Hand-over note after the visit to a university robotics group.

They teach and study mapping, navigation and load carrying indoors, and need a differential-drive research robot. They will take ten a year. We are a small prototype workshop: no mould or die will be made for this job, and one fitter assembles it with hand tools.

**Load and driving**
- Payload 90 kg: their strapped ballast box, 190 mm long, 380 wide and 140 high, with its weight within 20 mm of the middle either way.
- 3 m/s on the level, and 5 % ramps with the load.
- Loaded, a curve of 2 m radius at 1.2 m/s without tipping.
- Dry, dusty laboratory floors with uneven joints. It must keep steering over them.
- 36 V traction supply, to suit their charging bench, and 700 W nominal drive power.
- A session is two hours of sensing, with one hour of loaded driving at walking pace.

**Size**
- At most 500 mm wide, 550 long and 650 high, since it passes under tables.
- At most 22 kg empty, for two people to lift.

**Safety**
- An emergency stop within reach from above. Driving forwards at full speed with the load, the robot must stand within 3 m. The computer must stay on.

**Equipment they have chosen**
- Lidar, 76 mm across and 41 high. It must scan the full circle, clear of robot and load.
- Depth camera 90 x 25 x 25 mm and tracking camera 108 x 24.5 x 12.5 mm, both looking ahead.
- Computer board, 100 x 80 mm.
- Students add and move sensors every term, and must not have to drill.

**Rough handling**
- 200 N blow on the stop button, 60 N finger on the switch.
- 100 N on the lidar, the depth camera or the computer's cover.
- 150 N forwards on whatever the load stands on.
- 300 N rearwards at the top of the frame.

---

I measure x across from the middle, y rearwards from the front of the upper frame and z from the floor.

**What 90 kg does to a small base**

My parts add up to about 20 kg, above the nominal 17.6 kg, so I calculate with 20. I estimate its centre at y 153, z 170. The box's centre lies at y 222, z 391. Together that is 110 kg at y 210, z 351.

- Stopping at 2.5 m/s²: 110 x 2.5 x 0.085 / 2 = 11.7 N m a wheel.
- 5 % ramp: 110 x 9.81 x 0.05 x 0.085 / 2 = 2.3 N m a wheel.
- Curve: 1.2² / 2 = 0.72 m/s² sideways.

**Staying upright and keeping grip**

1. *Drive wheels in front, two castors behind.* With drive wheels in the middle and castors at both ends, a rigid frame can hang a drive wheel over a dip. One central rear castor is simpler, but it tips. With the castor at its worst angle and the weight at its limits, the centre of mass is 20 mm inside the tipping line: 9.81 x 20 / 351 = 0.6 m/s², less than the curve needs. Two castors 172 mm apart leave 74 mm, or 2.1 m/s².

2. *Wheels outside a low frame.* Under the frame, the 170 mm tyres would lift its underside from 108 mm to over 170, and the load with it. Outside, they measure 424 mm across, which the limit allows.

3. *Hub motors without gearing.* Two geared motors end to end would have about 102 mm each between the side rails. I buy two 350 W hoverboard hub motors with tyres, bearings and Hall sensors. Each gives 6 N m rated and 12 peak at 23 A (0.52 N m/A). At 385 rpm the tyre runs at 3.4 m/s.

**A frame that students can rebuild**

4. *40 x 40 T-slot profile, slot 8.* A welded frame or sheet body needs new holes for each new sensor. Sixteen sawn lengths, 3.5 m in all, make a lower frame, four posts, an upper frame and a portal. Eighteen in-slot connectors and 14 gussets join them, and spare M6 nuts wait in the slots.

5. *A still axle on a slotted rail.* Each axle end, 16 mm with a flat, lies in a milled 6061 block under the side rail. An 8 mm plate presses on the flat and stops the axle turning. In a hard stop each drive wheel carries about 410 N, 53.5 mm outboard of the slot. The block pivots where the rail's flat face ends, 16 mm out: 410 x 37.5 / 16 = 960 N, shared by two M8 screws.

6. *One plate for both castors.* The castors are 102 mm high, so a 6 mm plate brings them level with the frame. Each is rated 180 kg. Swung forward, the pair bears 110 x 173 / 275 = 69 kg. Each sweeps a radius of 79 mm, which leaves 14 mm between them. Two arms of the plate carry skids, 12 mm off the floor: without them, the box set down on one rear corner of the frame would tip the robot. Measured from the line through drive wheel and castor, a skid then bears (883 x 97 - 196 x 109) / 231 = 280 N, which puts about 90 MPa in its arm.

**Carrying the box and seeing over it**

7. *Three seats, not a deck.* Two padded rests on the side rails and a bearer on the rear rail are all 28 mm high. Three points cannot rock, and most of the slots stay free. The box has 205 mm between the portal and the high part of the computer's case. The case's front is stepped down to pass 2 mm under it.

8. *The portal lifts the lidar.* The scan plane is at z 576, the box's top at 461 and the stop button's at 562. The button sits behind the crossbar, in reach from above. The cameras share a holder on the front rail.

**Stopping without losing the computer**

9. *Brake first, cut after.* If the supply were cut at once, the driver could not brake. The button therefore opens the driver's stop input. The robot stands after 1.4 s, and after 2 s relays cut the supply and short the motor phases. The loaded robot's energy, 110 x 3.43² / 2 = 650 J, goes into the motor windings and the pack or a 2 ohm resistor.

10. *Two supplies.* A 36 V, 4.4 Ah pack feeds the driver through a 25 A fuse; the driver draws 20 A at most. A separate 5 V power bank feeds computer and sensors, so the stop does not touch them.

11. *Leads.* Motor leads leave through the hollow axles, rise through grommets and are tied to the floor before a slack loop. USB leads follow the upper rails.

**Ten a year without tooling**

- Profile: sawn, and drilled in a jig.
- Axle blocks: milled. Clamp and castor plates: laser-cut. Skids: turned from 20 mm bar.
- Floor: 1.5 mm 5052 from the turret punch, which suits its 816 perforations.
- Rear panel and computer lid: laser-cut, bent and painted.
- Stop board and power board: FR4, from a board line.
- Holders, case, rests and bearer: printed in PETG. Those that take the blow, the finger and the load are solid.
- Bought: motors, castors, driver, pack, sensors, gussets, connectors, nuts and screws.

**Putting it together**

1. Join the lower side rails with the rear cross rail, then add the posts and tighten them through their key holes.
2. Only then load the nuts for axle blocks and castors, which cover those holes. Add gussets, nose rail and tail rail.
3. Fit floor, the plate with castors and skids, axle blocks, wheels and clamps.
4. Fit the unplugged pack. Connect the stop board before the driver covers its terminals, then fit driver, controller and power board.
5. Slide on the upper frame with its portal.
6. Fit rear panel, computer, power bank, stop button, lidar, seats, cameras and switch.
7. Tie the leads, press on the caps and the last covers, and plug in the pack from behind.

For service, the pack's socket pulls off the rear plug and takes the charger. Four M6 screws release an axle, once its leads are disconnected and their tie is cut.

**Check against the brief**

- Volume, no tooling, hand assembly: met.
- 90 kg in the given box: met, with 15 mm under the stop contacts and, with the weight at its limits, about 500 N on a rest's back: 500 / (22 x 8) = 2.8 MPa. The box goes in from the side and must settle on all three seats at once; its weight on one rear corner tips the robot onto a skid, which catches it.
- 3 m/s: met, 3.4.
- Ramp: met, 2.3 N m plus rolling drag against 6 rated. At its foot the skids, 183 mm behind castors swung forward, need 183 x 0.05 = 9 mm of air and have 12.
- Curve: met, tips at about 2.1 m/s² at the worst castor angle. With the castor plate rocked 2° onto a stop, as the uneven floor requires, 74 - 351 x 0.035 = 62 mm remain, or 1.7 m/s². Only the controller's limit of 1 m/s² prevents a tight curve at full speed, which would tip it. The controller therefore goes out without its boot loader, so that students cannot change its program over the USB lead.
- Uneven floor: met at steady speed straight ahead with trailing castors, since a castor lifts before a drive wheel: at its limits the weight lies at y 226, ahead of the diagonal from drive wheel to castor, there at y 251. Missed when driving off, or in a fast curve or with castors swung forward or outward and the weight near its rear or side limit: then a drive wheel can lift. The controller drives off at 1 m/s² at most, but even that moves the weight back by 351 / 9.81 = 36 mm, too far with castors swung forward. The castor plate, now flat against the rails, must rock on a lengthways pivot with stops at 2°, with lower castors to make room.
- 36 V and 700 W: met, 2 x 350 W. Charging bench: not shown to suit. It must charge ten lithium cells in series, to 42 V, through an XT90 plug; the group is to be asked.
- Sensing for two hours: about 74 Wh x 0.85 / 17.5 W = 3.6 h, to be tested. One hour of driving on 158 Wh: to be tested.
- Size: met as drawn, 498 x 549 x 587 mm with the skids. The tyres' diameter and the axle blocks' place in their slots can use up the 1 mm left in length: measure the first robot, and if it is over, the skids' arms must be shortened. Mass: 20 kg as drawn; whether pivot and brakes keep within the 2 kg left is to be checked.
- Stop within 3 m: 3.43² / 5 = 2.4 m, at 11.7 of 12 N m, to be tested. In reverse, with the weight at its rear limit and a friction of 0.8, the tyres slip at about 1.2 m/s², so it takes longer; on dust, at 0.5, they slip at 0.9. The controller therefore caps reverse at 1.5 m/s: 1.5² / 1.8 = 1.3 m.
- Stop in reach, computer stays on: met, with the button's top at 562 mm and the computer on its own power bank.
- Lidar clear all round, cameras ahead, computer housed: met, the scan plane passing 14 mm over the stop button and 115 over the box.
- Sensors without drilling: met, with 20 spare nuts.
- Stop button, 200 N: met, about 8 MPa in its mount, where solid PETG yields at about 45. Switch, 60 N: met, 3 MPa.
- Lidar, 100 N: met, 170 N a screw. Depth camera: met, about 13 MPa in the holder's foot. Computer's cover: met, 33 MPa in the shelf, whose 5052-H32 yields at 160 or more.
- Load's seats, 150 N: met, 125 N on a rest's screw, about 23 MPa in its printed floor, and 150 x 25 / 16 = 230 N on the bearer's.
- Frame top, 300 N: strength met, 300 x 220 / 2 / 60 = 550 N on each upright's gusset screw; standing missed when empty. The empty robot itself leans back at 60 to 90 N there, depending on how the castors stand, and slightly sooner when pushed at the lidar. The skids then hold it, with its centre 324 mm ahead of them, up to 20 x 9.81 x 324 / 513 = 124 N. 300 N is out of reach at this height: even 22 kg at the very front would give 22 x 9.81 x 550 / 513 = 231 N.

There is no parking brake. Switched off on a 5 % ramp, the loaded robot creeps at 0.1 to 0.2 m/s, so two rubber chocks go with each robot. Each drive wheel needs a spring-applied brake, over 2.3 N m, that closes when the supply is cut.

Pivot, lower castors, brakes and chocks are not in the model that follows; all three steps hold up its release.

1. Draw pivot, lower castors and brakes; work out tipping, ramp clearance and mass again.
2. Test the driver's and the controller's limits loaded.
3. Settle with the group how pushes over 120 N are kept off the empty robot, and whether their bench can charge the pack.

design.py (build123d, millimetres) builds the pieces and their assembly, and ends with product, the parts list, where each made piece names the folder of its shop programs. Its other words: bodies: what moves as one, the first standing still; joins: how the copies of a body hold; joints: a tree, each at 0 in the pose drawn; holds_by: the pair that keeps a setting, or hand, or load; rolls: how it runs on the floor; cables: drawn only; order: each copy with the way it comes from, and how far; show: about six seconds of the product at work; along: threaded on before the wire is fixed; carries: the load of its use; yearly: how many are made in a year; spec: the ratings, loads, sizes and flows of such a product; drives: what moves each axis; tools: tool points with their payload. Part 1 of 4:

FILE: design.py
"""Differential-drive research robot: a cage of 40 x 40 T-slot profile on two hub motors and two castors.

x runs across (+x is the robot's left), y to the rear from the front of the upper frame, z up from the floor.
"""

import functools
import math
from collections import defaultdict

from build123d import *


# ---- T-slot profile 40 x 40, slot 8
PROFILE = 40
HALF = PROFILE / 2
PROFILE_R = 4
PROFILE_WALL = 1.5
SLOT = 8
LIP = 4.5
LIP_W = 2.8
SLOT_DEEP = 12.2
CHAMBER_W = 22
CORE_RIDGE, CORE_ROOT, WEB = 3.6, 3.6, 1.2  # the slot's floor is a ridge on the core, between two webs
CORE = 6.8  # core size of M8
END_THREAD, END_THREAD_L = 8, 15
KEY_HOLE = 7  # the hexagon key reaches a connector's screw through it

# ---- Frame
FRAME_W, FRAME_L = 285, 325
POST_L, UPRIGHT_L, CROSSBAR_L = 105, 200, 370
LOWER_CROSS_L = FRAME_W - 2 * PROFILE
UPPER_SIDE_L = FRAME_L - 2 * PROFILE
TYRE_D, TYRE_W, TYRE_BORE = 170, 48, 129  # the bore is stretched over the rim
TRACK = 352
AXLE_Y, AXLE_Z = 37, TYRE_D / 2
AXLE_DROP = 23  # axle below the frame
X_OUT = FRAME_W / 2
X_SIDE = X_OUT - HALF
X_IN = X_OUT - PROFILE
Y_NOSE, Y_FRONT, Y_PORTAL, Y_REAR, Y_TAIL = -HALF, HALF, 100, FRAME_L - HALF, FRAME_L + HALF
Z_UNDER = AXLE_Z + AXLE_DROP
Z_LOWER = Z_UNDER + HALF
Z_SILL = Z_UNDER + PROFILE
Z_SOFFIT = Z_SILL + POST_L
Z_UPPER = Z_SOFFIT + HALF
Z_DECK = Z_SOFFIT + PROFILE
Z_LINTEL = Z_DECK + UPRIGHT_L
Z_BAR = Z_LINTEL + HALF
Z_TOP = Z_LINTEL + PROFILE

# ---- Fittings of the profile system
GUSSET_LEG, GUSSET_TIP, GUSSET_FOOT, GUSSET_CHEEK = 39, 4, 6, 3.5
COVER_LEG, COVER_TIP, COVER_WALL = 43, 8, 2
TONGUE_L, TONGUE_T, TONGUE_DEEP, BARB = 14, 1.2, 9, 0.5  # the cover's snap tongues
CAP_T, CAP_PEG = 4, 10
CONNECTOR_L, CONNECTOR_W, CONNECTOR_T, CONNECTOR_TAB = 37, 17, 2.5, 4
NUT_L, NUT_W, NUT_B, NUT_EDGE, NUT_NECK, NUT_RIB, NUT_END, NUT_BALL = 22, 13.5, 6.4, 4, 7.8, 1.2, 8, 3.5
NUT_PRELOAD = 0.04
NUT_PAIR = 29  # between the threads of two spare nuts that lie back to back
CLEAR = {2.5: 2.9, 3: 3.4, 4: 4.5, 5: 5.5, 6: 6.6, 8: 9}  # clearance holes, ISO 273 medium
SUNK_HEAD = 2.24  # ISO 10642, in diameters
PITCH = {2.5: 0.45, 3: 0.5, 4: 0.7, 5: 0.8, 6: 1, 8: 1.25}
RIB_L, RIB_W, RIB_H = 8, 7.6, 2  # a rib in the slot keeps a printed piece square
TIE_W, TIE_T, TIE_HEAD = 3.6, 1.2, (4.6, 6.4)
STRAP_W, STRAP_LAP = 20, 60  # hook-and-loop straps
INSERT_HOLE, INSERT_DEEP = 4, 8  # for M3 inserts
SHEET = 1.5
PCB = 1.6

# ---- Hoverboard hub motor, bought complete: z runs outward along the axle from the middle of the tyre
RIM_D, FLANGE_D, RIM_HALF, FLANGE_T = 134, 140, 22, 3
HUB_FACE, HUB_FACE_D = 36, 112
SPOKES, SPOKE_W, SPOKE_DEEP, SPOKE_FROM, SPOKE_TO, SPOKE_TURN = 8, 5, 2, 10, 50, -8
TREAD_BLOCKS, TREAD_DEEP, TREAD_GROOVE, TREAD_RIB = 60, 1.5, 1.4, 9
TREAD_ZIGZAG, TREAD_FLOOR_R, TYRE_SHOULDER = (-25, -13, -6, 2, 6, 13, 25), 65, 9
WALL_RIBS, WALL_GROOVE, WALL_DEEP, WALL_FROM = 120, 1.2, 1, 74  # the fine ribs of the tyre's outer wall
TEETH, MAGNETS = 27, 30
STACK_D, STACK_BORE, STACK_W, STACK_Z = 104, 60, 26, -11
YOKE_D, TOOTH_W, TOOTH_TIP, TOOTH_GAP, COIL_END = 72, 5, 2.3, 2, 4
AIR_GAP, MAGNET_T, MAGNET_L, MAGNET_ARC = 0.5, 2.5, 30, 11.4
RING_BORE = STACK_D + 2 * (AIR_GAP + MAGNET_T)
RING_D, RING_PRESS, RING_EDGE = 118, 0.08, 0.8  # knurled, so that it holds in a warm shell
RING_Z = STACK_Z + (STACK_W - MAGNET_L) / 2
RING_SEAT = RING_Z + MAGNET_L
SHELL_STEP_D, SHELL_FLOOR = 108, 22
SHELL_RELIEF_D, SHELL_RELIEF = 26, 1.5  # clears the bearing's inner ring
POCKETS, POCKET_IN, POCKET_OUT, POCKET_RIB, POCKET_R, POCKET_DEEP = 6, 21, 52, 5, 6.5, 8
COVER_SCREWS, COVER_PCD, COVER_THREAD, COVER_THREAD_L, COVER_DRILL_L = 6, 126, 4, 11, 14
SPIGOT_D, SPIGOT_H = RING_D - 0.06, 2
COVER_HUB_D, COVER_CONE_D, COVER_LIP, COVER_LIP_D = 44, 60, 3, 30
OUTER_BEARING = (15, 32, 9, 20.4)  # 6002: bore, outside, width, inner ring
INNER_BEARING = (17, 35, 10, 22.8)  # 6003
INNER_BEARING_Z, BEARING_EDGE = -27, 0.3
SEAT_PRESS, TIP_PLAY, HOUSING_PRESS = 0.01, 0.02, 0.02  # bearing seats: k5 and f6 on the axle, N7 in shell and cover
WAVE_BORE, WAVE_D, WAVE_T, WAVE_H = 15.2, 22, 0.25, 0.9  # preloads the 6002, whose inner ring slides; 1.6 high when free
AXLE_D, AXLE_PLAY, AXLE_FLAT, AXLE_BORE = 16, 0.03, 6.5, 8
AXLE_END, AXLE_BORE_END = -78, -3
AXLE_SHOULDER = X_OUT - TRACK / 2
COLLAR_D, COLLAR_Z, NECK_D = 22, INNER_BEARING_Z + INNER_BEARING[2], 19
BEARING_CLIP = (16.2, 1, 3.8, 2.3, 3.3, 3.4)  # DIN 471, 17 x 1: groove, thickness, lug, back, gap, width of a lug
CARRIER_CLIP = (19, 1.2, 4, 2.6, 3.6, 4)  # DIN 471, 20 x 1.2
CLIP_PLAY, CLIP_EDGE = 0.1, 1.7  # in the groove, and of shaft beyond it
WINDOW_W, WINDOW_L, WINDOW_Z = 7.5, 13, -9  # the leads leave the axle's bore here
BUSH_WALL, BUSH_PLAY, BUSH_FLANGE, BUSH_FROM = 0.9, 0.1, 1, 5
LINER_BORE, LINER_L, LINER_OUT = 7, 65, 4
CARRIER_BORE, CARRIER_PRESS, CARRIER_HUB_Z = 20, 0.04, -1
CARRIER_END, STACK_PRESS = STACK_Z + STACK_W, 0.08  # the stack's seat is knurled
CARRIER_RIM_D, CARRIER_LIP_D, CARRIER_LIP = 52, 64, 2
CARRIER_FACE = CARRIER_END + CARRIER_LIP
CARRIER_HOLES, CARRIER_HOLE_D, CARRIER_PCD = 6, 12, 37
KEY_W, KEY_L, KEY_SUNK, KEYWAY_TO = 6, 14, 3.5, 12.8  # DIN 6885 A 6 x 6 x 14
KEY_Z = (CARRIER_HUB_Z + CARRIER_END) / 2
HALL_IN, HALL_OUT, HALL_ARC, HALL_TAB, HALL_TAB_W = 37, 55, 96, 26, 22
HALL_BODY, HALL_SUNK, HALL_LEG, HALL_LEG_PITCH = (1.5, 4, 3), 4.5, 0.4, 1.27  # each sensor lies in a notch between two tooth tips, facing the magnets
HALL_R, HALL_STEP = STACK_D / 2 - 0.9, 3 * 360 / TEETH  # three teeth apart: 120 electrical degrees
HALL_PAD_R = 29
FILM_T, FILM_IN, FILM_OUT, FILM_ARC = 0.5, 35, 50, 102
FILM_Z = STACK_Z - COIL_END

# ---- Axle block and clamp
BLOCK_L, BLOCK_H = 2 * AXLE_Y, AXLE_DROP + 6
BLOCK_SCREWS, BLOCK_SEAT, BLOCK_BORE = 56, 14, 14  # M8 screws: apart, metal under the head, counterbore
BLOCK_LEAD_IN = 0.3
BLOCK_KEY_W, BLOCK_KEY_L, BLOCK_KEY_H = 7.8, 36, 2  # lies in the rail's slot
CLAMP_T, CLAMP_X, CLAMP_Y, CLAMP_THREAD, CLAMP_THREAD_L, CLAMP_DRILL_L = 8, 20, 28, 6, 14, 18
CLAMP_L = 48

# ---- Swivel castors 80 x 30, one under each rear corner, and their plate
CASTOR_D, CASTOR_W, CASTOR_H, CASTOR_TRAIL = 80, 30, 102, 38
CASTOR_TOP, CASTOR_HOLES, CASTOR_T = (85, 100), (60, 80), 3  # its front holes lie under the slots of the side rail and the rear rail
CASTOR_TOE = 10  # each top is turned inward behind, like the frame's corner
TOE_SIN, TOE_COS = math.sin(math.radians(CASTOR_TOE)), math.cos(math.radians(CASTOR_TOE))
CASTOR_X = X_SIDE - (CASTOR_HOLES[0] * TOE_COS + CASTOR_HOLES[1] * TOE_SIN) / 2
CASTOR_Y = Y_REAR + (CASTOR_HOLES[0] * TOE_SIN + CASTOR_HOLES[1] * TOE_COS) / 2
CASTOR_RACE, CASTOR_RACE_H, CASTOR_HUB, CASTOR_AXLE = 64, 10, 40, 10
PLATE_T, PLATE_R = Z_UNDER - CASTOR_H, 8
PLATE_NOSE, PLATE_TAIL = -54, 62  # from the tail rail's slot; between its arms, its tail lies 21 behind the computer
PLATE_NOTCH_W, PLATE_NOTCH = 96, -15  # its nose is cut back between the castors
PLATE_WINDOW, PLATE_WINDOW_R = (40, 56), 12  # over each king pin
PLATE_SCREWS = 60  # into the tail rail, between the castors
SKID_X, SKID_Y, SKID_RIM, SKID_ROOT = 237, 144, 12, 80  # each stands under an arm of the plate, and catches the robot when it tips
SKID_D, SKID_R, SKID_AIR, SKID_THREAD_L, SKID_DRILL_L = 20, 4, 12, 16, 20  # SKID_AIR: at the foot of a 5 % ramp it needs 9

# ---- Electronics in the cage
DRIVER_L, DRIVER_W, DRIVER_AT, DRIVER_HOLES = 135, 50, (-35.5, 158), (125, 40)
SPACER_L, STACKER_L, DRIVER_SPACER_L, SLEEVE_L = 50, 30, 45, 5
Z_STOP_BOARD, STOP_PCB = Z_UNDER + SLEEVE_L, 2.4  # stiff enough for its relays and terminals
Z_DRIVER = Z_STOP_BOARD + STOP_PCB + DRIVER_SPACER_L
MOTOR_TERMINALS, BRAKE_TERMINAL, TERMINAL_PITCH = (-30, 26), -2, 7.62  # along the driver's front edge
TERMINAL_Y, TERMINAL_D, TERMINAL_H, SUPPLY_TERMINAL = -17, 12, 14, (-50.5, 18)
DRIVER_SOCKETS, DRIVER_SOCKET_Y = 32, 20  # apart, and behind the middle of the board
CONTROLLER_L, CONTROLLER_W, CONTROLLER_AT = 101.6, 53.3, (101.6, 173.3)  # its origin is the corner by the power jack
CONTROLLER_HOLES = [(-14, -2.5), (-15.2, -50.8), (-66, -7.6), (-66, -35.6)]  # the Arduino shield pattern
Z_CONTROLLER = Z_UNDER + SPACER_L + STACKER_L
CONTROLLER_HEADERS, CONTROLLER_END_HEADER = [(-60, -2.5), (-55, -50.8)], (-95.5, -CONTROLLER_W / 2)
CONTROLLER_JACK, CONTROLLER_USB, CONTROLLER_CHIP = (-5, -10.5), (-2, -38), (-52, -26)
CONTROLLER_CANS, CAN_D, CAN_H, CONTROLLER_SOCKET = [(-22, -10), (-29, -10)], 6.3, 5.5, (16, 12, 11)
HEADER_H, PIN_PITCH = 8.5, 2.54
DRIVER_POSTS = [(DRIVER_AT[0] + i * DRIVER_HOLES[0] / 2, DRIVER_AT[1] + j * DRIVER_HOLES[1] / 2) for i in (-1, 1) for j in (-1, 1)]
CONTROLLER_POSTS = [(CONTROLLER_AT[0] + x, CONTROLLER_AT[1] + y) for x, y in CONTROLLER_HOLES]
BATTERY, BATTERY_Y, BATTERY_WRAP = (135, 90, 60), 233, 1.5
BATTERY_LEADS = (-BATTERY[0] / 2, 33, 45)
HALL_PLUG, HALL_PLUGS = (30, 12, 7), {"right": (-38, 54), "left": (30, 100)}
CELL_D, CELL_L, CELL_PITCH, CELL_Y, NICKEL = 18, 65, 18.4, 22, 0.5
CELL_ROOM = (128.6, 72.1, 50)  # padding fills the sleeve round the cells and their board
STRAP_X = -20
BATTERY_STOP, BATTERY_STOP_SCREWS, BATTERY_PLAY, BATTERY_LEAD_IN = (12, 50, 20), 34, 0.5, 3
BATTERY_STOP_X = (BATTERY[0] + BATTERY_STOP[0]) / 2 + BATTERY_PLAY
BATTERY_STOP_HOLES = [(i * BATTERY_STOP_X, BATTERY_Y + j * BATTERY_STOP_SCREWS / 2) for i in (-1, 1) for j in (-1, 1)]

# ---- Stop board, on the driver's posts and under it; places are from its middle
STOP_BOARD = (133, DRIVER_W)
RELAY_SUPPLY_X, RELAY_DRIVER_X, RELAY_PHASE_X, RELAY_TERMINAL_Y = -52, -39, (-13, 14.5), 18.5  # supply terminals behind, phase terminals in front
BUTTON_SOCKET, SIGNAL_SOCKET, ROCKER_SOCKET = (50.5, -20), (38.5, -20), (61.5, 0)

# ---- Floor
FLOOR_W, FLOOR_NECK_W, FLOOR_FRONT, FLOOR_STEP, FLOOR_REAR = 265, 204, -30, BLOCK_L + 4, 289
FLOOR_SCREWS = [(s * x, y) for s in (-1, 1) for x, y in ((60, Y_NOSE), (X_SIDE, 100), (X_SIDE, 260))]
PERF_D, PERF_X, PERF_Y = 2.5, 5, 4.33
PERF_FIELDS = [((0, 4), 36, 16), ((0, 4 + 16 * PERF_Y), 20, 12)]  # middle of the first row, holes in a row, rows
EDGE_SLOT, EDGE_SLOT_X, EDGE_SLOT_Y = (22, 3), 96.5, (6, 36, 66)
STRAP_SLOT, TIE_SLOT = EDGE_SLOT, (8, 3)
STRAP_SLOTS = [(STRAP_X, BATTERY_Y + s * (BATTERY[1] + STRAP_SLOT[1] - 1) / 2) for s in (-1, 1)]
GROMMET_HOLE, GROMMET_BORE, GROMMET_D, GROMMET_F = 20, 15, 25, 2  # the Hall plug passes through
GROMMET_X, GROMMET_Y = 70, 107
LEAD_TIE_Y, LEAD_BUNDLE = 76, 5.6  # a tie takes the pull on each motor's leads
LEAD_SLOTS = [(s * GROMMET_X + k * (LEAD_BUNDLE + TIE_SLOT[1] - 0.4) / 2, LEAD_TIE_Y) for s in (-1, 1) for k in (-1, 1)]

# ---- Power board on the lower right rail
POWER_W, POWER_L, POWER_Y = 34, 76, 168
POWER_X = -X_OUT + POWER_W / 2
POWER_HOLES = [(0, -33.5), (-12.5, 33.5), (12.5, 33.5)]
BASE_H, BASE_WALL, BASE_FLOOR, BASE_SCREWS = 16, 2.4, 3, 32
Z_POWER = Z_SILL + BASE_H
SINK_L, SINK_H, SINK_D, SINK_Y = 28, 28, 9, -19.5  # SINK_Y: its flat rear face
SINK_SPINE, SINK_FOOT, SINK_FINS, SINK_FIN_T = 4, 13, 3, 1.6
SINK_SCREWS, SINK_THREAD_L, SINK_DRILL_L = 18, 6, 8
FET_BODY, FET_HOLE_Z, FET_PITCH, FET_LEGS_Y, FET_LEG_HOLE = (15.9, 5, 20.8), 19.7, 5.45, 2.7, 1.5  # TO-247
FET_HEAD, FET_SHOULDERS, FET_SHOULDER_L = 6.2, (2.4, 3.4, 2.4), 4.3  # the legs' shoulders end 0.8 above the board
FET_PAD = (20, 0.25, 24)  # keeps the heat sink dead
POWER_TERMINAL_X, POWER_TERMINAL_Y, POWER_PITCH = 10, -4, 5.08
FUSE_Y, FUSE_PEG = 9, 2.4  # the fuse holder stands on a peg
ROCKER_TERMINAL, STOP_TERMINAL, LOOP_PITCH = (-12.5, -33.2), (12.5, 24), 2.54
SUPPLY_TIE, SUPPLY_TIE_TAIL, SUPPLY_TIE_TURN = (-145, 200, 197), 58, -52  # a red tie marks the plus lead

# ---- Rear panel, computer and brake resistor
PANEL_W, PANEL_T, PANEL_R, PANEL_SCREWS, PANEL_LOW, PANEL_TOP = 194, 3, 5, 178, 169, 284
PANEL_BEND, PANEL_ARM = 4, 255  # its top is bent back as a shelf under the computer, level with the rail
PANEL_WINDOW, PANEL_WINDOW_Z = (110, 36), 234  # behind the power bank
BANK, BANK_Z = (160, 22, 76), 247
BANK_STRAP_Z, BANK_SOCKET_Z = 238, 261
TRAY_T, TRAY_END, TRAY_RISE, TRAY_PLAY, TRAY_SCREWS = 9, 4, 14, 0.3, 120
XT_X, XT_Z, XT_FLANGE, XT_SCREWS, XT_PLAY = -55, 183, (42, 15, 4), 32, 0.3  # the pack plugs in from behind
XT_BODY, XT_NOSE, XT_DEEP, XT_L, XT_GRIP, XT_POLES = (21, 10), (18, 7.5), 9, 13, 22, 11  # XT90 plug and socket
CASE, CASE_WALL, CASE_FLOOR, CASE_R, CASE_AT = (122, 88, 46), 2, 3, 3, (44, 342)
CASE_STEP, CASE_STEP_Y = 21.5, FRAME_L + SHEET - CASE_AT[1]  # over the rail its top is stepped down, under the load's seat
CASE_PILLAR, CASE_SCREWS = 8, [(x, y) for x in (-56, 56) for y in (0, 37)]  # the lid is screwed on from above, the shelf from below
LID_BEND, GRILLE, GRILLE_SLOTS, GRILLE_PITCH = SHEET, (36, 4), 6, 6.5
MODULE, MODULE_Y, COMPUTER_SINK = (70, 45, 6), 12, (58, 39, 18)
FAN_S, FAN_T, FAN_HOLES, FAN_BORE, FAN_HUB, FAN_STRUT, FAN_BLADES, FAN_THREAD_L = 40, 10, 32, 37.4, 21, 2, 7, 6
COMPUTER, COMPUTER_HOLES, COMPUTER_BOSS = (100, 80), [(x, y) for x in (-43, 43) for y in (-23, 35)], 3
Z_COMPUTER = Z_DECK + CASE_FLOOR + COMPUTER_BOSS
USB_X, USB_Z, JACK_X, JACK_Z = (-4, -22), (5.6, 13.6), 35, 7.6  # the computer's sockets
HEADER_X = 42  # for the fan
RESISTOR_X, RESISTOR_HOLES, RESISTOR_FOOT = 55, 62, 2

# ---- Emergency stop, 22 mm: it faces up behind the crossbar, with its head 14 under the lidar's scan plane
STOP_AT, STOP_D, STOP_HOLE, STOP_TRAVEL = (82, 168, 523), 22, 22.3, 5
STOP_COLLAR, STOP_COLLAR_H, STOP_HEAD, STOP_HEAD_H, STOP_RISE = 29.5, 11, 40, 19, 39
STOP_NECK, STOP_NUT, STOP_NUT_H, STOP_COUPLING, STOP_DEEP, STOP_BLOCK, STOP_WIRES = 13, 29, 6, 6, 47, (10, 38), 39
STOP_PANEL, STOP_DISC, STOP_MOUNT_W, STOP_BACK, STOP_CHEEK, STOP_SCREWS = 4, 60, 48, 6, 4, 23  # its yellow mount

# ---- Sensors, switch and rests
LIDAR_D, LIDAR_BASE_H, LIDAR_HEAD_D, LIDAR_H, LIDAR_GAP, LIDAR_R = 76, 20.5, 74, 41, 0.6, 10
LIDAR_HOLES, LIDAR_SEAT = (28, 52), 6
EYE_W, EYE_H, EYE_Z, EYE_TURN = 52, 13, 30, 17
RISER_D, RISER_H, RISER_SCREWS, RISER_SEAT = 75, 13, 36, 3
Z_LIDAR = Z_TOP + RISER_H
CAMERA_X = 10
HOLDER_W, HOLDER_H, HOLDER_T, HOLDER_Y, HOLDER_FOOT, HOLDER_TOE, HOLDER_SCREWS = 78, 63, 7, 26, 4, 20, 24
DEPTH, DEPTH_HOLES, DEPTH_Z = (90, 25, 25), 45, 350
DEPTH_LENSES, PROJECTOR_X, VENTS, VENT_PITCH = (-31.5, 16.5, 31.5), -11, 22, 3
VENT_Y, VENT_NOTCH_Y = -8.5, -12.7
TRACKER, TRACKER_HOLES, TRACKER_PAD = (108, 12.5, 24.5), 50, 9
TRACKER_Z = Z_DECK + HOLDER_FOOT + TRACKER[2] / 2
FISHEYES, GLASS_T = (-22, 42), 1
TRACKER_DOTS, DOT_PITCH, DOT_D, TRACKER_PANEL, TRACKER_PANEL_X = 6, 7, 1.6, (20, 6), 34
LENS_D, PROJECTOR_D, FISHEYE_D = 10, 15, 16
SWITCH_L, SWITCH_W, SWITCH_DEEP, SWITCH_TILT, SWITCH_X, SWITCH_Z = 31, 16, 15, 12, -126, 496
SWITCH_BODY, SWITCH_WING, SWITCH_PANEL = (26, 13), 0.7, 2  # its wings catch under a panel
MOUNT_BACK, MOUNT_H, MOUNT_CHEEK, MOUNT_PLAY, MOUNT_SCREW = 4, 23, 1.6, 0.1, 11.5  # under and behind the switch's rim
TAPE = (24, 11, 1.5)
RECEIVER, RECEIVER_Z = (8, 36, 88), 443
IMU, IMU_X, IMU_Z, IMU_HEADER, IMU_HEADER_Y = (25.5, 15.5), -25, 503, (25, 2.5, 5), -6
ADAPTER, ADAPTER_Y, ADAPTER_Z = (59, 16, 12), 138, 263
REST_W, REST_L, REST_H, REST_BACK, REST_FLOOR, REST_Y = 22, 48, 28, 8, 5, 201
REST_SCREW, REST_SEAT, REST_BORE = 18, 3, 10.5  # under the pad, which peels off
REST_R = REST_H - REST_FLOOR
PAD_W, PAD_T, PAD_RUN = 36, 6, 20
BEARER_X, BEARER_W, BEARER_REAR = -34, 30, 10  # on the rear rail: with the backs of the two rests it makes a level three-point seat for the load
Z_SEAT = Z_DECK + REST_H
BUMPER, BUMPER_Z = (28, 18, 5), 509
TIE_Z = Z_LINTEL - GUSSET_LEG - 3.5

# ---- Plugs
USB_A, USB_MICRO, USB_MINI, USB_C = (12, 4.5), (12.2, 1.8), (6.9, 1.8), (8.3, 2.5)  # tongues of USB type A, 3.0 micro-B, 2.0 micro-B and type C
USB_A_DEEP, SOCKET_DEEP, DEPTH_SOCKET_Y = 9, 6, -5
USB_B, USB_B_GRIP, USB_B_TAIL = (8, 7.3), 13, 16  # USB type B, right-angled
USB_GRIP, MICRO_GRIP, MINI_GRIP, C_GRIP = ((15, 7.4), 20), ((16, 8), 21), ((10, 6.5), 14), ((12, 7), 17)  # section and length
BOOT_L, PLUG_L, BARREL_D, BARREL_L = 9, 22, 5.5, 9
PLUG_GRIP = 0.04  # a tongue spreads the springs of its socket

# ---- Leads, over their insulation: 1.5 mm2 FEP, five-core, 2.5 mm2, 0.25 mm2, 0.5 mm2 PVC, four-core 0.25 mm2, two-core 0.8 mm2
PHASE_D, HALL_D, POWER_D, JUMPER_D, LOOP_D, BUTTON_LEAD_D, BANK_LEAD_D = 2.2, 2.6, 3.2, 1.4, 2.1, 4.4, 4

# ---- Spare nuts and cable ties, along their rails
BAR_NUTS, SIDE_NUTS = {"front": 126, "top": 131}, 259
FRONT_NUTS, REAR_NUTS, NOSE_NUTS = (-113, X_SIDE), (-104, 128), (-46, 62)
FRONT_TIES, SIDE_TIES, WHITE_TIE = (-76, 83), {"right": 243, "left": 212}, 40

UP = (Align.CENTER, Align.CENTER, Align.MIN)
DOWN = (Align.CENTER, Align.CENTER, Align.MAX)
X, Y, Z = Vector(1, 0, 0), Vector(0, 1, 0), Vector(0, 0, 1)


# ======== Sketches that several pieces share
def rounded(corners, plane=Plane.XY):
    """A polygon through corners (x, y) or (x, y, radius)."""
    with BuildSketch(plane) as sketch:
        with BuildLine():
            Polyline(*[c[:2] for c in corners], close=True)
        make_face()
        for radius in sorted({c[2] for c in corners if len(c) > 2}):
            spots = [Vector(c[:2]) for c in corners if len(c) > 2 and c[2] == radius]
            fillet([v for v in sketch.vertices() if any((Vector(v) - s).length < 1e-4 for s in spots)], radius)
    return sketch.sketch


def turned(corners):
    """The half section (radius, z) of a round piece."""
    return rounded(corners, Plane.XZ)


def sector(inner, outer, angle):
    """Part of a ring, centred on +x."""
    with BuildSketch() as sketch:
        with BuildLine():
            a = CenterArc((0, 0), outer, -angle / 2, angle)
            b = CenterArc((0, 0), inner, -angle / 2, angle)
            Line(a @ 0, b @ 0)
            Line(a @ 1, b @ 1)
        make_face()
    return sketch.sketch


def quarter_turns(corners):
    """The corners, turned clockwise into each of the four quarters."""
    out = []
    for _ in range(4):
        out.append(corners)
        corners = [(y, -x, *rest) for x, y, *rest in corners]
    return out


# ======== Rails
SKIN = HALF - PROFILE_WALL
SLOT_SIDE = [
    (SLOT / 2, HALF, 0.8), (SLOT / 2, HALF - LIP, 0.4), (SLOT / 2 + LIP_W, HALF - LIP, 0.4), (SLOT / 2 + LIP_W, SKIN, 0.8), (CHAMBER_W / 2, SKIN, 0.8),
    (CHAMBER_W / 2, CHAMBER_W / 2 + WEB, 1.5), (CORE_ROOT, CORE_ROOT + WEB, 0.6), (CORE_RIDGE / 2, HALF - SLOT_DEEP, 1),
]
PROFILE_OUTLINE = sum(quarter_turns([(-x, y, r) for x, y, r in SLOT_SIDE] + SLOT_SIDE[::-1] + [(HALF, HALF, PROFILE_R)]), [])
VOID = CHAMBER_W / 2 + PROFILE_WALL
PROFILE_VOIDS = quarter_turns([(VOID, VOID, 0.8), (SKIN, VOID, 0.8), (SKIN, SKIN, PROFILE_R - PROFILE_WALL), (VOID, SKIN, 0.8)])

# Length, ends tapped, key holes along y, key holes along x (from the first end)
RAILS = {
    "Lower side rail": (FRAME_L, True, (Y_FRONT, Y_REAR), (Y_REAR,)),
    "Lower cross rail": (LOWER_CROSS_L, True, (), ()),
    "Post": (POST_L, True, (), ()),
    "Upper side rail": (UPPER_SIDE_L, True, (Y_PORTAL - PROFILE,), ()),
    "Upper cross rail": (FRAME_W, False, (HALF, FRAME_W - HALF), (HALF, FRAME_W - HALF)),
    "Upright": (UPRIGHT_L, True, (), ()),
    "Crossbar": (CROSSBAR_L, False, (CROSSBAR_L / 2 - X_SIDE, CROSSBAR_L / 2 + X_SIDE), ()),
}


@functools.cache
def profile_section():
    outline, voids = rounded(PROFILE_OUTLINE), [rounded(void) for void in PROFILE_VOIDS]
    with BuildSketch() as section:
        add(outline)
        add(voids, mode=Mode.SUBTRACT)
        Circle(CORE / 2, mode=Mode.SUBTRACT)
    return section.sketch


def rail(length, tapped, holes_y, holes_x):
    with BuildPart() as bar:
        extrude(profile_section(), amount=length, dir=Z)
        if tapped:
            with Locations((0, 0, 0), (0, 0, length - END_THREAD_L)):
                Cylinder(END_THREAD / 2, END_THREAD_L, align=UP, mode=Mode.SUBTRACT)
        for places, turn in ((holes_y, (90, 0, 0)), (holes_x, (0, 90, 0))):
            for z in places:
                with Locations(Location((0, 0, z), turn)):
                    Cylinder(KEY_HOLE / 2, PROFILE, mode=Mode.SUBTRACT)
    return bar.part


def make_lower_side_rail():
    return rail(*RAILS["Lower side rail"])


def make_lower_cross_rail():
    return rail(*RAILS["Lower cross rail"])


def make_post():
    return rail(*RAILS["Post"])


def make_upper_side_rail():
    return rail(*RAILS["Upper side rail"])


def make_upper_cross_rail():
    return rail(*RAILS["Upper cross rail"])


def make_upright():
    return rail(*RAILS["Upright"])


def make_crossbar():
    return rail(*RAILS["Crossbar"])


# ======== Fittings of the profile system
SLOPE = Plane(((GUSSET_LEG + GUSSET_TIP) / 2, 0, (GUSSET_LEG + GUSSET_TIP) / 2), x_dir=(1, 0, -1), z_dir=(1, 0, 1))  # the gusset's open face
POCKET_HALF = HALF - GUSSET_CHEEK


def make_gusset():
    outline = rounded([(0, 0), (GUSSET_LEG, 0), (GUSSET_LEG, GUSSET_TIP), (GUSSET_TIP, GUSSET_LEG), (0, GUSSET_LEG)], Plane.XZ)
    with BuildPart() as gusset:
        extrude(outline, amount=HALF, both=True)
        with Locations((GUSSET_FOOT + HALF, 0, GUSSET_FOOT + HALF)):
            Box(PROFILE, 2 * POCKET_HALF, PROFILE, mode=Mode.SUBTRACT)
        with Locations((HALF, 0, 0), Location((0, 0, HALF), (0, 90, 0))):
            Cylinder(CLEAR[8] / 2, 2 * GUSSET_FOOT, mode=Mode.SUBTRACT)
        with Locations(SLOPE.offset(2.1 - TONGUE_DEEP)):  # recesses in both cheeks for the cover's barbs
            Box(TONGUE_L + 1, 2 * (POCKET_HALF + BARB + 0.1), 2.2, align=DOWN, mode=Mode.SUBTRACT)
    return gusset.part


def make_gusset_cover():
    outline = rounded([(0, GUSSET_LEG), (0, COVER_LEG), (COVER_TIP, COVER_LEG, 5), (COVER_LEG, COVER_TIP, 5), (COVER_LEG, 0), (GUSSET_LEG, 0), (GUSSET_LEG, GUSSET_TIP), (GUSSET_TIP, GUSSET_LEG)], Plane.XZ)
    rise = (COVER_LEG + COVER_TIP - GUSSET_LEG - GUSSET_TIP) / math.sqrt(2) - COVER_WALL
    tongue = [(POCKET_HALF, rise), (POCKET_HALF, 2 - TONGUE_DEEP), (POCKET_HALF + BARB, 2 - TONGUE_DEEP), (POCKET_HALF - 0.3, -TONGUE_DEEP), (POCKET_HALF - TONGUE_T, -TONGUE_DEEP), (POCKET_HALF - TONGUE_T, rise)]
    across = Plane(SLOPE.origin, x_dir=Y, z_dir=SLOPE.x_dir)
    tongues = [rounded([(s * y, z) for y, z in tongue], across) for s in (-1, 1)]
    with BuildPart() as cover:
        extrude(outline, amount=HALF, both=True)
        rims = [e for face in cover.faces().filter_by(Axis.Y) for e in face.edges() if e.center().X + e.center().Z > COVER_LEG + 1]
        fillet(rims, 1.5)
        with Locations(SLOPE):
            Box(PROFILE, PROFILE - 2 * COVER_WALL, rise, align=UP, mode=Mode.SUBTRACT)
        for section in tongues:
            extrude(section, amount=TONGUE_L / 2, both=True)
    return cover.part


def make_end_cap():
    with BuildPart() as cap:
        with BuildSketch():
            RectangleRounded(PROFILE, PROFILE, PROFILE_R)
        extrude(amount=CAP_T)
        fillet(cap.edges().group_by(Axis.Z)[-1], 1.5)
        Cylinder(CORE / 2 + 0.02, CAP_PEG, align=DOWN)  # pressed into the core
        with GridLocations(VOID + SKIN, VOID + SKIN, 2, 2):  # pins in the corner voids keep it square
            Cylinder((SKIN - VOID) / 2 - 0.2, CAP_PEG / 2, align=DOWN)
        chamfer(cap.edges().group_by(Axis.Z)[0], 0.6)
    return cap.part


def make_connector():
    """In-slot connector: z = 0 bears on the lips, and its two tabs stand in the slots of the butting profile."""
    with BuildPart() as plate:
        Box(CONNECTOR_L, CONNECTOR_W, CONNECTOR_T, align=DOWN)
        with GridLocations(CONNECTOR_L - CONNECTOR_T, 0, 2, 1):
            Box(CONNECTOR_T, NUT_NECK, LIP + CONNECTOR_TAB, align=UP)
        Hole(CLEAR[8] / 2 - 0.3)
    return plate.part


def make_slot_nut(thread):
    low = NUT_W / 2 - (NUT_B - NUT_EDGE)
    side = [(low, -NUT_B), (NUT_W / 2, -NUT_EDGE), (NUT_W / 2, 0), (NUT_NECK / 2, 0), (NUT_NECK / 2, NUT_RIB)]
    section = rounded(side + [(-y, z) for y, z in side[::-1]], Plane.YZ.offset(-NUT_END))
    with BuildPart() as nut:
        extrude(section, amount=NUT_L, dir=X)
        with Locations((NUT_L - NUT_END - NUT_BALL / 2 - 0.6, 0, NUT_BALL / 2 + LIP - SLOT_DEEP - NUT_PRELOAD)):
            Sphere(NUT_BALL / 2)  # the sprung ball presses on the slot's floor
        Hole(thread / 2)
    return nut.part


def tie(corners, width, head, head_size=TIE_HEAD):
    """A band drawn tight round an outline; its head stands on the point head (x, y, way outward in degrees)."""
    inside = rounded(corners)
    with BuildPart() as loop:
        with BuildSketch():
            add(inside)
            offset(amount=TIE_T)
            with Locations(Location(head[:2], head[2])):
                Rectangle(*head_size, align=(Align.MIN, Align.CENTER))
            add(inside, mode=Mode.SUBTRACT)
        extrude(amount=width / 2, both=True)
    return loop.part


def make_rail_tie(bundle=0, breadth=0, head=(-HALF, 0, 180)):
    """Round a profile, and round what lies against its +x face."""
    bulge = [(HALF + bundle, -breadth / 2, 2), (HALF + bundle, breadth / 2, 2)] if bundle else []
    return tie([(-HALF, -HALF, PROFILE_R), (HALF, -HALF, PROFILE_R), *bulge, (HALF, HALF, PROFILE_R), (-HALF, HALF, PROFILE_R)], TIE_W, head)


def girth(length, height, sheet):
    """The outline of a box or a bundle together with the sheet that it lies on."""
    corner = min(3, length / 4)
    return [(-sheet, -length / 2, 0.3), (height, -length / 2, corner), (height, length / 2, corner), (-sheet, length / 2, 0.3)]


def make_lead_tie():
    return tie(girth(LEAD_BUNDLE, LEAD_BUNDLE, SHEET), TIE_W, (-SHEET, 0, 180))


def make_strap(length, height, sheet):
    """Its ends overlap on the outer face, where a hand peels them apart."""
    return tie(girth(length, height, sheet), STRAP_W, (height, 0, 0), (2 * TIE_T, STRAP_LAP))


def make_supply_tie():
    with BuildPart() as marker:
        with BuildSketch():
            Circle(POWER_D / 2 + TIE_T)
            Rectangle(POWER_D / 2 + TIE_HEAD[0], TIE_HEAD[0], align=(Align.MIN, Align.CENTER))
            Rectangle(SUPPLY_TIE_TAIL, TIE_T, align=(Align.MIN, Align.CENTER))
            Circle(POWER_D / 2, mode=Mode.SUBTRACT)
        extrude(amount=TIE_W / 2, both=True)
    return marker.part


# ======== Standard parts
BUTTON_HEADS = {4: (7.6, 2.2, 2.5), 5: (9.5, 2.75, 3), 6: (10.5, 3.3, 4), 8: (14, 4.4, 5)}  # ISO 7380: head, height, key
PAN_HEADS = {2.5: (5, 2.1), 3: (5.6, 2.4)}  # ISO 7045


def screw(d, length, head, top, key=0):
    """Shank to -z under a head of the half section given; a hexagon socket, or else a cross recess."""
    tip = 0.1 * d
    section = turned([(0, -length), (d / 2 - tip, -length), (d / 2, tip - length), *head, (0, top)])
    with BuildPart() as part:
        revolve(section, Axis.Z)
        with BuildSketch(Plane.XY.offset(top)):
            if key:
                RegularPolygon(key / 2, 6, major_radius=False)
            else:
                Rectangle(d, 0.2 * d)
                Rectangle(0.2 * d, d)
        extrude(amount=-0.35 * d, mode=Mode.SUBTRACT)
    return part.part


def make_button_screw(d, length):
    head, high, key = BUTTON_HEADS[d]
    return screw(d, length, [(d / 2, 0), (head / 2, 0), (head / 2, 0.15 * high), (0.4 * head, 0.75 * high, 0.4 * d), (0.62 * key, high)], high, key)


def make_pan_screw(d, length):
    head, high = PAN_HEADS[d]
    return screw(d, length, [(d / 2, 0), (head / 2, 0), (head / 2, high, high / 2)], high)


def make_cap_screw(d, length):
    return screw(d, length, [(d / 2, 0), (6.5, 0), (6.5, d, 0.8)], d, 6)


def make_sunk_screw(d, length):
    return screw(d, length, [(d / 2, (1 - SUNK_HEAD) * d / 2), (SUNK_HEAD * d / 2, 0)], 0, BUTTON_HEADS[d][2])


def make_sleeve(bore, outside, length, align=UP):
    """Sleeves and inserts."""
    with BuildPart() as sleeve:
        Cylinder(outside / 2, length, align=align)
        Hole(bore / 2)
    return sleeve.part


def make_inner_ring(bore, outside, width, ring):
    with BuildPart() as race:
        Cylinder(ring / 2, width, align=UP)
        Hole(bore / 2)
        chamfer(race.edges().filter_by(GeomType.CIRCLE).group_by(SortBy.RADIUS)[0], BEARING_EDGE)
    return race.part


def make_outer_ring(bore, outside, width, ring):
    with BuildPart() as race:
        Cylinder(outside / 2, width, align=UP)
        chamfer(race.edges().filter_by(GeomType.CIRCLE), BEARING_EDGE)
        with Locations((0, 0, 0), (0, 0, width)):  # the seals lie back from both faces
            Cylinder(0.44 * outside, 0.6, mode=Mode.SUBTRACT)
        Hole(ring / 2 + 0.1)
    return race.part


def make_circlip(groove, thick, lug, back, gap, wide):
    inner = groove / 2
    with BuildPart() as ring:
        with BuildSketch():
            with Locations((0, 0.2 * back)):
                Circle(inner + 0.8 * back)
            Rectangle(gap + 2 * wide, inner + 2 * lug, align=(Align.CENTER, Align.MAX))
            Circle(inner + lug, mode=Mode.INTERSECT)
            Circle(inner, mode=Mode.SUBTRACT)
            Rectangle(gap, inner + 2 * lug, align=(Align.CENTER, Align.MAX), mode=Mode.SUBTRACT)
            with Locations((0, -inner - 0.38 * lug)), GridLocations(gap + wide, 0, 2, 1):
                Circle(wide / 4, mode=Mode.SUBTRACT)
        extrude(amount=thick)
    return ring.part


def make_wave_washer():
    """Three waves, at the working height."""
    wave, turns = (WAVE_H - WAVE_T) / 2, [math.radians(10 * k) for k in range(36)]
    rims = [Edge.make_spline([(d / 2 * math.cos(a), d / 2 * math.sin(a), wave + wave * math.cos(3 * a)) for a in turns], periodic=True) for d in (WAVE_BORE, WAVE_D)]
    with BuildPart() as washer:
        extrude(Face.make_surface_from_curves(*rims), amount=WAVE_T, dir=Z)
    return washer.part


def make_lock_nut():
    """ISO 7040, M8."""
    with BuildPart() as nut:
        with BuildSketch():
            RegularPolygon(6.5, 6, major_radius=False)
        extrude(amount=6.8)
        Cylinder(6.1, 9.2, align=UP)
        fillet(nut.edges().group_by(Axis.Z)[-1], 1.5)
        Hole(8 / 2)
    return nut.part


def make_key():
    with BuildPart() as key:
        with BuildSketch():
            SlotOverall(KEY_L, KEY_W)
        extrude(amount=KEY_W)
    return key.part


def make_spacer(length, stud=0):
    with BuildPart() as spacer:
        with BuildSketch():
            RegularPolygon(2.75, 6, major_radius=False, rotation=30)
        extrude(amount=length)
        with Locations((0, 0, length)):
            Cylinder(1.5, 8, align=DOWN, mode=Mode.SUBTRACT)
        if stud:
            Cylinder(1.5, stud, align=DOWN)
        else:
            Cylinder(1.5, 8, align=UP, mode=Mode.SUBTRACT)
    return spacer.part


def make_grommet():
    bore, groove, rim, low = GROMMET_BORE / 2, GROMMET_HOLE / 2, GROMMET_D / 2, -SHEET - GROMMET_F
    section = turned([(bore, GROMMET_F, 0.4), (rim, GROMMET_F, 0.8), (rim, 0), (groove, 0), (groove, -SHEET), (rim, -SHEET), (rim, low, 0.8), (bore, low, 0.4)])
    with BuildPart() as grommet:
        revolve(section, Axis.Z)
    return grommet.part


# ======== Hub motor
LEAD_IN = 0.5
SHELL_SEAT = SHELL_FLOOR + OUTER_BEARING[2]
SHELL_SEAT_R, COVER_SEAT_R = (OUTER_BEARING[1] - HOUSING_PRESS) / 2, (INNER_BEARING[1] - HOUSING_PRESS) / 2
SHELL_INSIDE = [
    (RING_D / 2 + LEAD_IN, -RIM_HALF), (RING_D / 2, LEAD_IN - RIM_HALF), (RING_D / 2, RING_SEAT), (SHELL_STEP_D / 2, RING_SEAT), (SHELL_STEP_D / 2, SHELL_FLOOR),
    (SHELL_SEAT_R + LEAD_IN, SHELL_FLOOR), (SHELL_SEAT_R, SHELL_FLOOR + LEAD_IN), (SHELL_SEAT_R, SHELL_SEAT), (SHELL_RELIEF_D / 2, SHELL_SEAT),
]
SHELL_RIM = [(RIM_D / 2 - 1, -RIM_HALF), (RIM_D / 2, 1 - RIM_HALF), (RIM_D / 2, RIM_HALF), (FLANGE_D / 2, RIM_HALF), (FLANGE_D / 2, RIM_HALF + FLANGE_T - 1)]
SHELL_FACE = [(HUB_FACE_D / 2, HUB_FACE), (RIM_D / 2 - 0.5, RIM_HALF + FLANGE_T), (FLANGE_D / 2 - 1, RIM_HALF + FLANGE_T), SHELL_RIM[-1]]


def shell_pocket():
    """One of the pockets between the ribs in the shell's closed end."""
    wedge = sector(POCKET_IN, POCKET_OUT, 360 / POCKETS)
    with BuildSketch() as pocket:
        add(wedge)
        for side in (-1, 1):
            Rectangle(RING_D, POCKET_RIB, rotation=side * 180 / POCKETS, mode=Mode.SUBTRACT)
        fillet(pocket.vertices(), POCKET_R)
    return pocket.sketch


def tapped_hole(d, thread, drill):
    """Half section of a blind tapped hole that runs from z = 0 to +z."""
    core = (d - PITCH[d]) / 2
    return turned([(0, 0), (d / 2, 0), (d / 2, thread), (core, thread), (core, drill), (0, drill + core * math.tan(math.radians(31)))])


def tap_drill(d, thread, drill):
    section = tapped_hole(d, thread, drill)
    with BuildPart() as tool:
        revolve(section, Axis.Z)
    return tool.part


def make_rotor_shell():
    relief = SHELL_SEAT + SHELL_RELIEF
    section = turned([(0, relief), (SHELL_RELIEF_D / 2, relief), *SHELL_INSIDE[::-1], *SHELL_RIM, *SHELL_FACE[-2::-1], (0, HUB_FACE)])
    pocket, thread = shell_pocket(), tap_drill(COVER_THREAD, COVER_THREAD_L, COVER_DRILL_L)
    with BuildPart() as shell:
        revolve(section, Axis.Z)
        with BuildSketch(Plane.XY.offset(SHELL_FLOOR)):
            with PolarLocations(0, POCKETS):
                add(pocket)
        extrude(amount=POCKET_DEEP, mode=Mode.SUBTRACT)
        with BuildSketch(Plane.XY.offset(HUB_FACE)):
            with PolarLocations((SPOKE_FROM + SPOKE_TO) / 2, SPOKES):
                SlotCenterToCenter(SPOKE_TO - SPOKE_FROM, SPOKE_W)
        extrude(amount=-SPOKE_DEEP, mode=Mode.SUBTRACT)
        with Locations((0, 0, -RIM_HALF)), PolarLocations(COVER_PCD / 2, COVER_SCREWS):
            add(thread, mode=Mode.SUBTRACT)
    return shell.part


COVER_BACK = -RIM_HALF - FLANGE_T
COVER_END = INNER_BEARING_Z - COVER_LIP
COVER_INSIDE = [
    (COVER_HUB_D / 2 - LEAD_IN, COLLAR_Z), (COVER_HUB_D / 2, COLLAR_Z - LEAD_IN), (COVER_HUB_D / 2, SPIGOT_H - RIM_HALF), (SPIGOT_D / 2 - LEAD_IN, SPIGOT_H - RIM_HALF),
    (SPIGOT_D / 2, SPIGOT_H - RIM_HALF - LEAD_IN), (SPIGOT_D / 2, -RIM_HALF), (FLANGE_D / 2, -RIM_HALF), (FLANGE_D / 2, COVER_BACK + 1),
]
COVER_OUTSIDE = [(COVER_HUB_D / 2, COVER_END), (COVER_CONE_D / 2, COVER_BACK), (FLANGE_D / 2 - 1, COVER_BACK), COVER_INSIDE[-1]]
COVER_BORE = [(COVER_SEAT_R + LEAD_IN, COLLAR_Z), (COVER_SEAT_R, COLLAR_Z - LEAD_IN), (COVER_SEAT_R, INNER_BEARING_Z), (COVER_LIP_D / 2, INNER_BEARING_Z), (COVER_LIP_D / 2, COVER_END)]


def make_motor_cover():
    section = turned([*COVER_BORE[::-1], *COVER_INSIDE, *COVER_OUTSIDE[-2::-1]])
    with BuildPart() as cover:
        revolve(section, Axis.Z)
        with PolarLocations(COVER_PCD / 2, COVER_SCREWS):
            Cylinder(CLEAR[COVER_THREAD] / 2, TYRE_D, mode=Mode.SUBTRACT)
    return cover.part

def make_flux_ring():
    with BuildPart() as ring:
        Cylinder((RING_D + RING_PRESS) / 2, MAGNET_L, align=UP)
        chamfer(ring.edges().filter_by(GeomType.CIRCLE), RING_EDGE)
        Hole(RING_BORE / 2)
    return ring.part


def make_magnet():
    section = sector(RING_BORE / 2 - MAGNET_T, RING_BORE / 2, MAGNET_ARC)
    with BuildPart() as magnet:
        extrude(section, amount=MAGNET_L, dir=Z)
    return magnet.part


def make_tyre():
    crown, lip, wall = TYRE_D / 2, FLANGE_D / 2 + 0.2, TYRE_W / 2
    side = [(TYRE_BORE / 2, RIM_HALF), (lip, RIM_HALF), (lip, wall - 0.5), (lip + 3, wall), (crown - 2.5, wall - 1, TYRE_SHOULDER), (crown, TREAD_RIB / 2)]
    section = turned(side + [(r, -z, *rest) for r, z, *rest in side[::-1]])
    zigzag = [(0.9 * (-1) ** k + 0.12 * abs(z), z) for k, z in enumerate(TREAD_ZIGZAG)]
    groove = rounded([(y - TREAD_GROOVE / 2, z) for y, z in zigzag] + [(y + TREAD_GROOVE / 2, z) for y, z in zigzag[::-1]], Plane.YZ.offset(lip))
    with BuildPart() as sipe:
        extrude(groove, amount=TYRE_D / 10, dir=X)
        with Locations((crown - TREAD_DEEP - TREAD_FLOOR_R, 0, 0)):
            Cylinder(TREAD_FLOOR_R, TYRE_W, rotation=(90, 0, 0), mode=Mode.SUBTRACT)
    with BuildPart() as tyre:
        revolve(section, Axis.Z)
        with BuildSketch(Plane.XZ):
            with Locations((crown, 0)), GridLocations(0, TREAD_RIB, 1, 3):
                Rectangle(2 * TREAD_DEEP - 1, TREAD_GROOVE - 0.5)
        revolve(axis=Axis.Z, mode=Mode.SUBTRACT)
        with Locations((0, 0, wall)), PolarLocations(WALL_FROM, WALL_RIBS):
            Box(crown - WALL_FROM, WALL_GROOVE, 2 * WALL_DEEP, align=(Align.MIN, Align.CENTER, Align.CENTER), mode=Mode.SUBTRACT)
        with PolarLocations(0, TREAD_BLOCKS, 180 / TREAD_BLOCKS):
            add(sipe.part, mode=Mode.SUBTRACT)
    return tyre.part


def hall_places(middle):
    return PolarLocations(HALL_R, 3, middle - HALL_STEP, 3 * HALL_STEP)


def make_stator_stack():
    with BuildPart() as stack:
        with BuildSketch():
            Circle(STACK_D / 2)
            Circle(STACK_D / 2 - TOOTH_TIP, mode=Mode.SUBTRACT)
            with PolarLocations(STACK_D / 2, TEETH, 180 / TEETH):
                Rectangle(4 * TOOTH_TIP, TOOTH_GAP, mode=Mode.SUBTRACT)
            with PolarLocations((STACK_D + YOKE_D) / 4 - 1, TEETH):
                Rectangle((STACK_D - YOKE_D) / 2, TOOTH_W)
            Circle(YOKE_D / 2)
            Circle(STACK_BORE / 2, mode=Mode.SUBTRACT)
        extrude(amount=STACK_W)
        chamfer(stack.edges().filter_by(GeomType.CIRCLE).group_by(SortBy.RADIUS)[0], BEARING_EDGE)
        with hall_places(180), Locations((HALL_BODY[0] / 2, 0, 0)):  # notches for the sensors
            Box(2 * HALL_BODY[0], HALL_BODY[1], HALL_SUNK, align=UP, mode=Mode.SUBTRACT)
    return stack.part


def make_stator_winding():
    with BuildPart() as coil:
        for radius in (YOKE_D / 2 + 0.5, STACK_D / 2 - TOOTH_TIP - 0.7):
            with BuildSketch(Plane((radius, 0, STACK_W / 2), x_dir=Y, z_dir=X)):
                RectangleRounded(2 * math.pi * radius / TEETH - 0.6, STACK_W + 2 * COIL_END, 3)
        loft()
        Box(2 * STACK_D, TOOTH_W, STACK_W, align=UP, mode=Mode.SUBTRACT)
    links = turned([(YOKE_D / 2 - 3.5, -0.2, 1), (YOKE_D / 2 + 1.5, -0.2), (YOKE_D / 2 + 1.5, -3), (YOKE_D / 2 - 3.5, -3, 1)])
    with BuildPart() as winding:
        revolve(links, Axis.Z)  # the links between the coils, and the star point
        with PolarLocations(0, TEETH):
            add(coil.part)
    return winding.part


CARRIER_OUTSIDE = [
    ((STACK_BORE + STACK_PRESS) / 2 - LEAD_IN, STACK_Z), ((STACK_BORE + STACK_PRESS) / 2, STACK_Z + 1), ((STACK_BORE + STACK_PRESS) / 2, CARRIER_END),
    (CARRIER_LIP_D / 2, CARRIER_END), (CARRIER_LIP_D / 2, CARRIER_FACE),
]
CARRIER_INSIDE = [
    (CARRIER_RIM_D / 2 + LEAD_IN, STACK_Z), (CARRIER_RIM_D / 2, STACK_Z + LEAD_IN), (CARRIER_RIM_D / 2, CARRIER_HUB_Z),
    (CARRIER_BORE / 2 + LEAD_IN, CARRIER_HUB_Z), (CARRIER_BORE / 2, CARRIER_HUB_Z + LEAD_IN), (CARRIER_BORE / 2, CARRIER_FACE),
]


def make_stator_carrier():
    section = turned([*CARRIER_INSIDE[::-1], *CARRIER_OUTSIDE])
    with BuildPart() as carrier:
        revolve(section, Axis.Z)
        with PolarLocations(CARRIER_PCD / 2, CARRIER_HOLES, 180 / CARRIER_HOLES):
            Cylinder(CARRIER_HOLE_D / 2, 2 * STACK_W, mode=Mode.SUBTRACT)
        Box(KEYWAY_TO, KEY_W, 2 * STACK_W, align=(Align.MIN, Align.CENTER, Align.CENTER), mode=Mode.SUBTRACT)
    return carrier.part


AXLE_STUB_R, AXLE_SEAT_R = (AXLE_D - AXLE_PLAY) / 2, (INNER_BEARING[0] + SEAT_PRESS) / 2
AXLE_HUB_R, AXLE_TIP_R = (CARRIER_BORE + CARRIER_PRESS) / 2, (OUTER_BEARING[0] - TIP_PLAY) / 2
AXLE_HUB_END, AXLE_NECK_END = CARRIER_FACE + CARRIER_CLIP[1] + CLIP_PLAY + CLIP_EDGE, SHELL_FLOOR - WAVE_H
AXLE_GROOVES = [(BEARING_CLIP[0], INNER_BEARING_Z, -BEARING_CLIP[1] - CLIP_PLAY), (CARRIER_CLIP[0], CARRIER_FACE, CARRIER_CLIP[1] + CLIP_PLAY)]  # diameter, from, width
AXLE_INNER = [
    (AXLE_STUB_R - 1, AXLE_END), (AXLE_STUB_R, AXLE_END + 1), (AXLE_STUB_R, AXLE_SHOULDER), (AXLE_SEAT_R - 0.1, AXLE_SHOULDER), (AXLE_SEAT_R, AXLE_SHOULDER + 0.4),
    (AXLE_SEAT_R, COLLAR_Z), (COLLAR_D / 2, COLLAR_Z),
]
AXLE_OUTER = [
    (AXLE_TIP_R - LEAD_IN, SHELL_SEAT), (AXLE_TIP_R, SHELL_SEAT - LEAD_IN), (AXLE_TIP_R, AXLE_NECK_END), (NECK_D / 2, AXLE_NECK_END),
    (AXLE_HUB_R, AXLE_HUB_END), (AXLE_HUB_R, CARRIER_HUB_Z), (COLLAR_D / 2, CARRIER_HUB_Z),
]


def make_axle():
    """The flat and the keyway face +x, the window for the leads -x."""
    point = AXLE_BORE_END + AXLE_BORE / 2 * math.tan(math.radians(20))
    section = turned([(0, point), (AXLE_BORE / 2, AXLE_BORE_END), (AXLE_BORE / 2, AXLE_END), *AXLE_INNER, *AXLE_OUTER[::-1], (0, SHELL_SEAT)])
    with BuildPart() as axle:
        revolve(section, Axis.Z)
        for d, z, width in AXLE_GROOVES:
            with BuildSketch(Plane.XY.offset(z)):
                Circle(COLLAR_D / 2)
                Circle(d / 2, mode=Mode.SUBTRACT)
            extrude(amount=width, mode=Mode.SUBTRACT)
        with Locations((AXLE_FLAT, 0, AXLE_END)):
            Box(AXLE_D, AXLE_D, AXLE_SHOULDER - AXLE_END, align=(Align.MIN, Align.CENTER, Align.MIN), mode=Mode.SUBTRACT)
        with BuildSketch(Plane((CARRIER_BORE / 2 - KEY_SUNK, 0, KEY_Z), x_dir=Z, z_dir=X)):
            SlotOverall(KEY_L, KEY_W)
        extrude(amount=KEY_W, mode=Mode.SUBTRACT)
        with BuildSketch(Plane((0, 0, WINDOW_Z), x_dir=Z, z_dir=-X)):
            SlotOverall(WINDOW_L, WINDOW_W)
        extrude(amount=COLLAR_D, mode=Mode.SUBTRACT)
    return axle.part


def make_lead_bush():
    """Lines the axle's window; z = 0 is the axle's axis, which runs along x."""
    with BuildPart() as bush:
        with BuildSketch(Plane.XY.offset(COLLAR_D / 2 + BUSH_FLANGE)):
            SlotOverall(WINDOW_L + 2 * BUSH_FLANGE, WINDOW_W + 2 * BUSH_FLANGE)
        extrude(amount=-3 * BUSH_FLANGE)
        Cylinder(COLLAR_D / 2, 2 * WINDOW_L, rotation=(0, 90, 0), mode=Mode.SUBTRACT)
        with BuildSketch(Plane.XY.offset(BUSH_FROM)):
            SlotOverall(WINDOW_L - 2 * BUSH_PLAY, WINDOW_W - 2 * BUSH_PLAY)
        extrude(amount=COLLAR_D / 2 + BUSH_FLANGE - BUSH_FROM)
        with BuildSketch():
            SlotOverall(WINDOW_L - 2 * (BUSH_PLAY + BUSH_WALL), WINDOW_W - 2 * (BUSH_PLAY + BUSH_WALL))
        extrude(amount=COLLAR_D, mode=Mode.SUBTRACT)
    return bush.part


def hall_outline():
    arc = sector(HALL_IN, HALL_OUT, HALL_ARC)
    with BuildSketch() as outline:
        add(arc)
        with Locations((HALL_TAB, 0)):
            Rectangle(HALL_IN - HALL_TAB + 2, HALL_TAB_W, align=(Align.MIN, Align.CENTER))
        fillet(outline.vertices(), 1.5)
    return outline.sketch


def make_hall_board():
    outline = hall_outline()
    with BuildPart() as board:
        extrude(outline, amount=PCB, dir=Z)
        with hall_places(0), GridLocations(0, HALL_LEG_PITCH, 1, 3):
            Hole(0.75 * HALL_LEG)
    return board.part


def make_hall_sensor():
    """z = 0 is the face of the stack; the legs run through the Hall board."""
    with BuildPart() as sensor:
        with Locations((0, 0, HALL_SUNK)):
            Box(*HALL_BODY, align=DOWN)
            with GridLocations(0, HALL_LEG_PITCH, 1, 3):
                Box(HALL_LEG, HALL_LEG, HALL_SUNK + COIL_END + FILM_T + PCB + 0.5, align=DOWN)
    return sensor.part


def make_hall_insulator():
    outline = sector(FILM_IN, FILM_OUT, FILM_ARC)
    with BuildPart() as film:
        extrude(outline, amount=FILM_T, dir=Z)
    return film.part
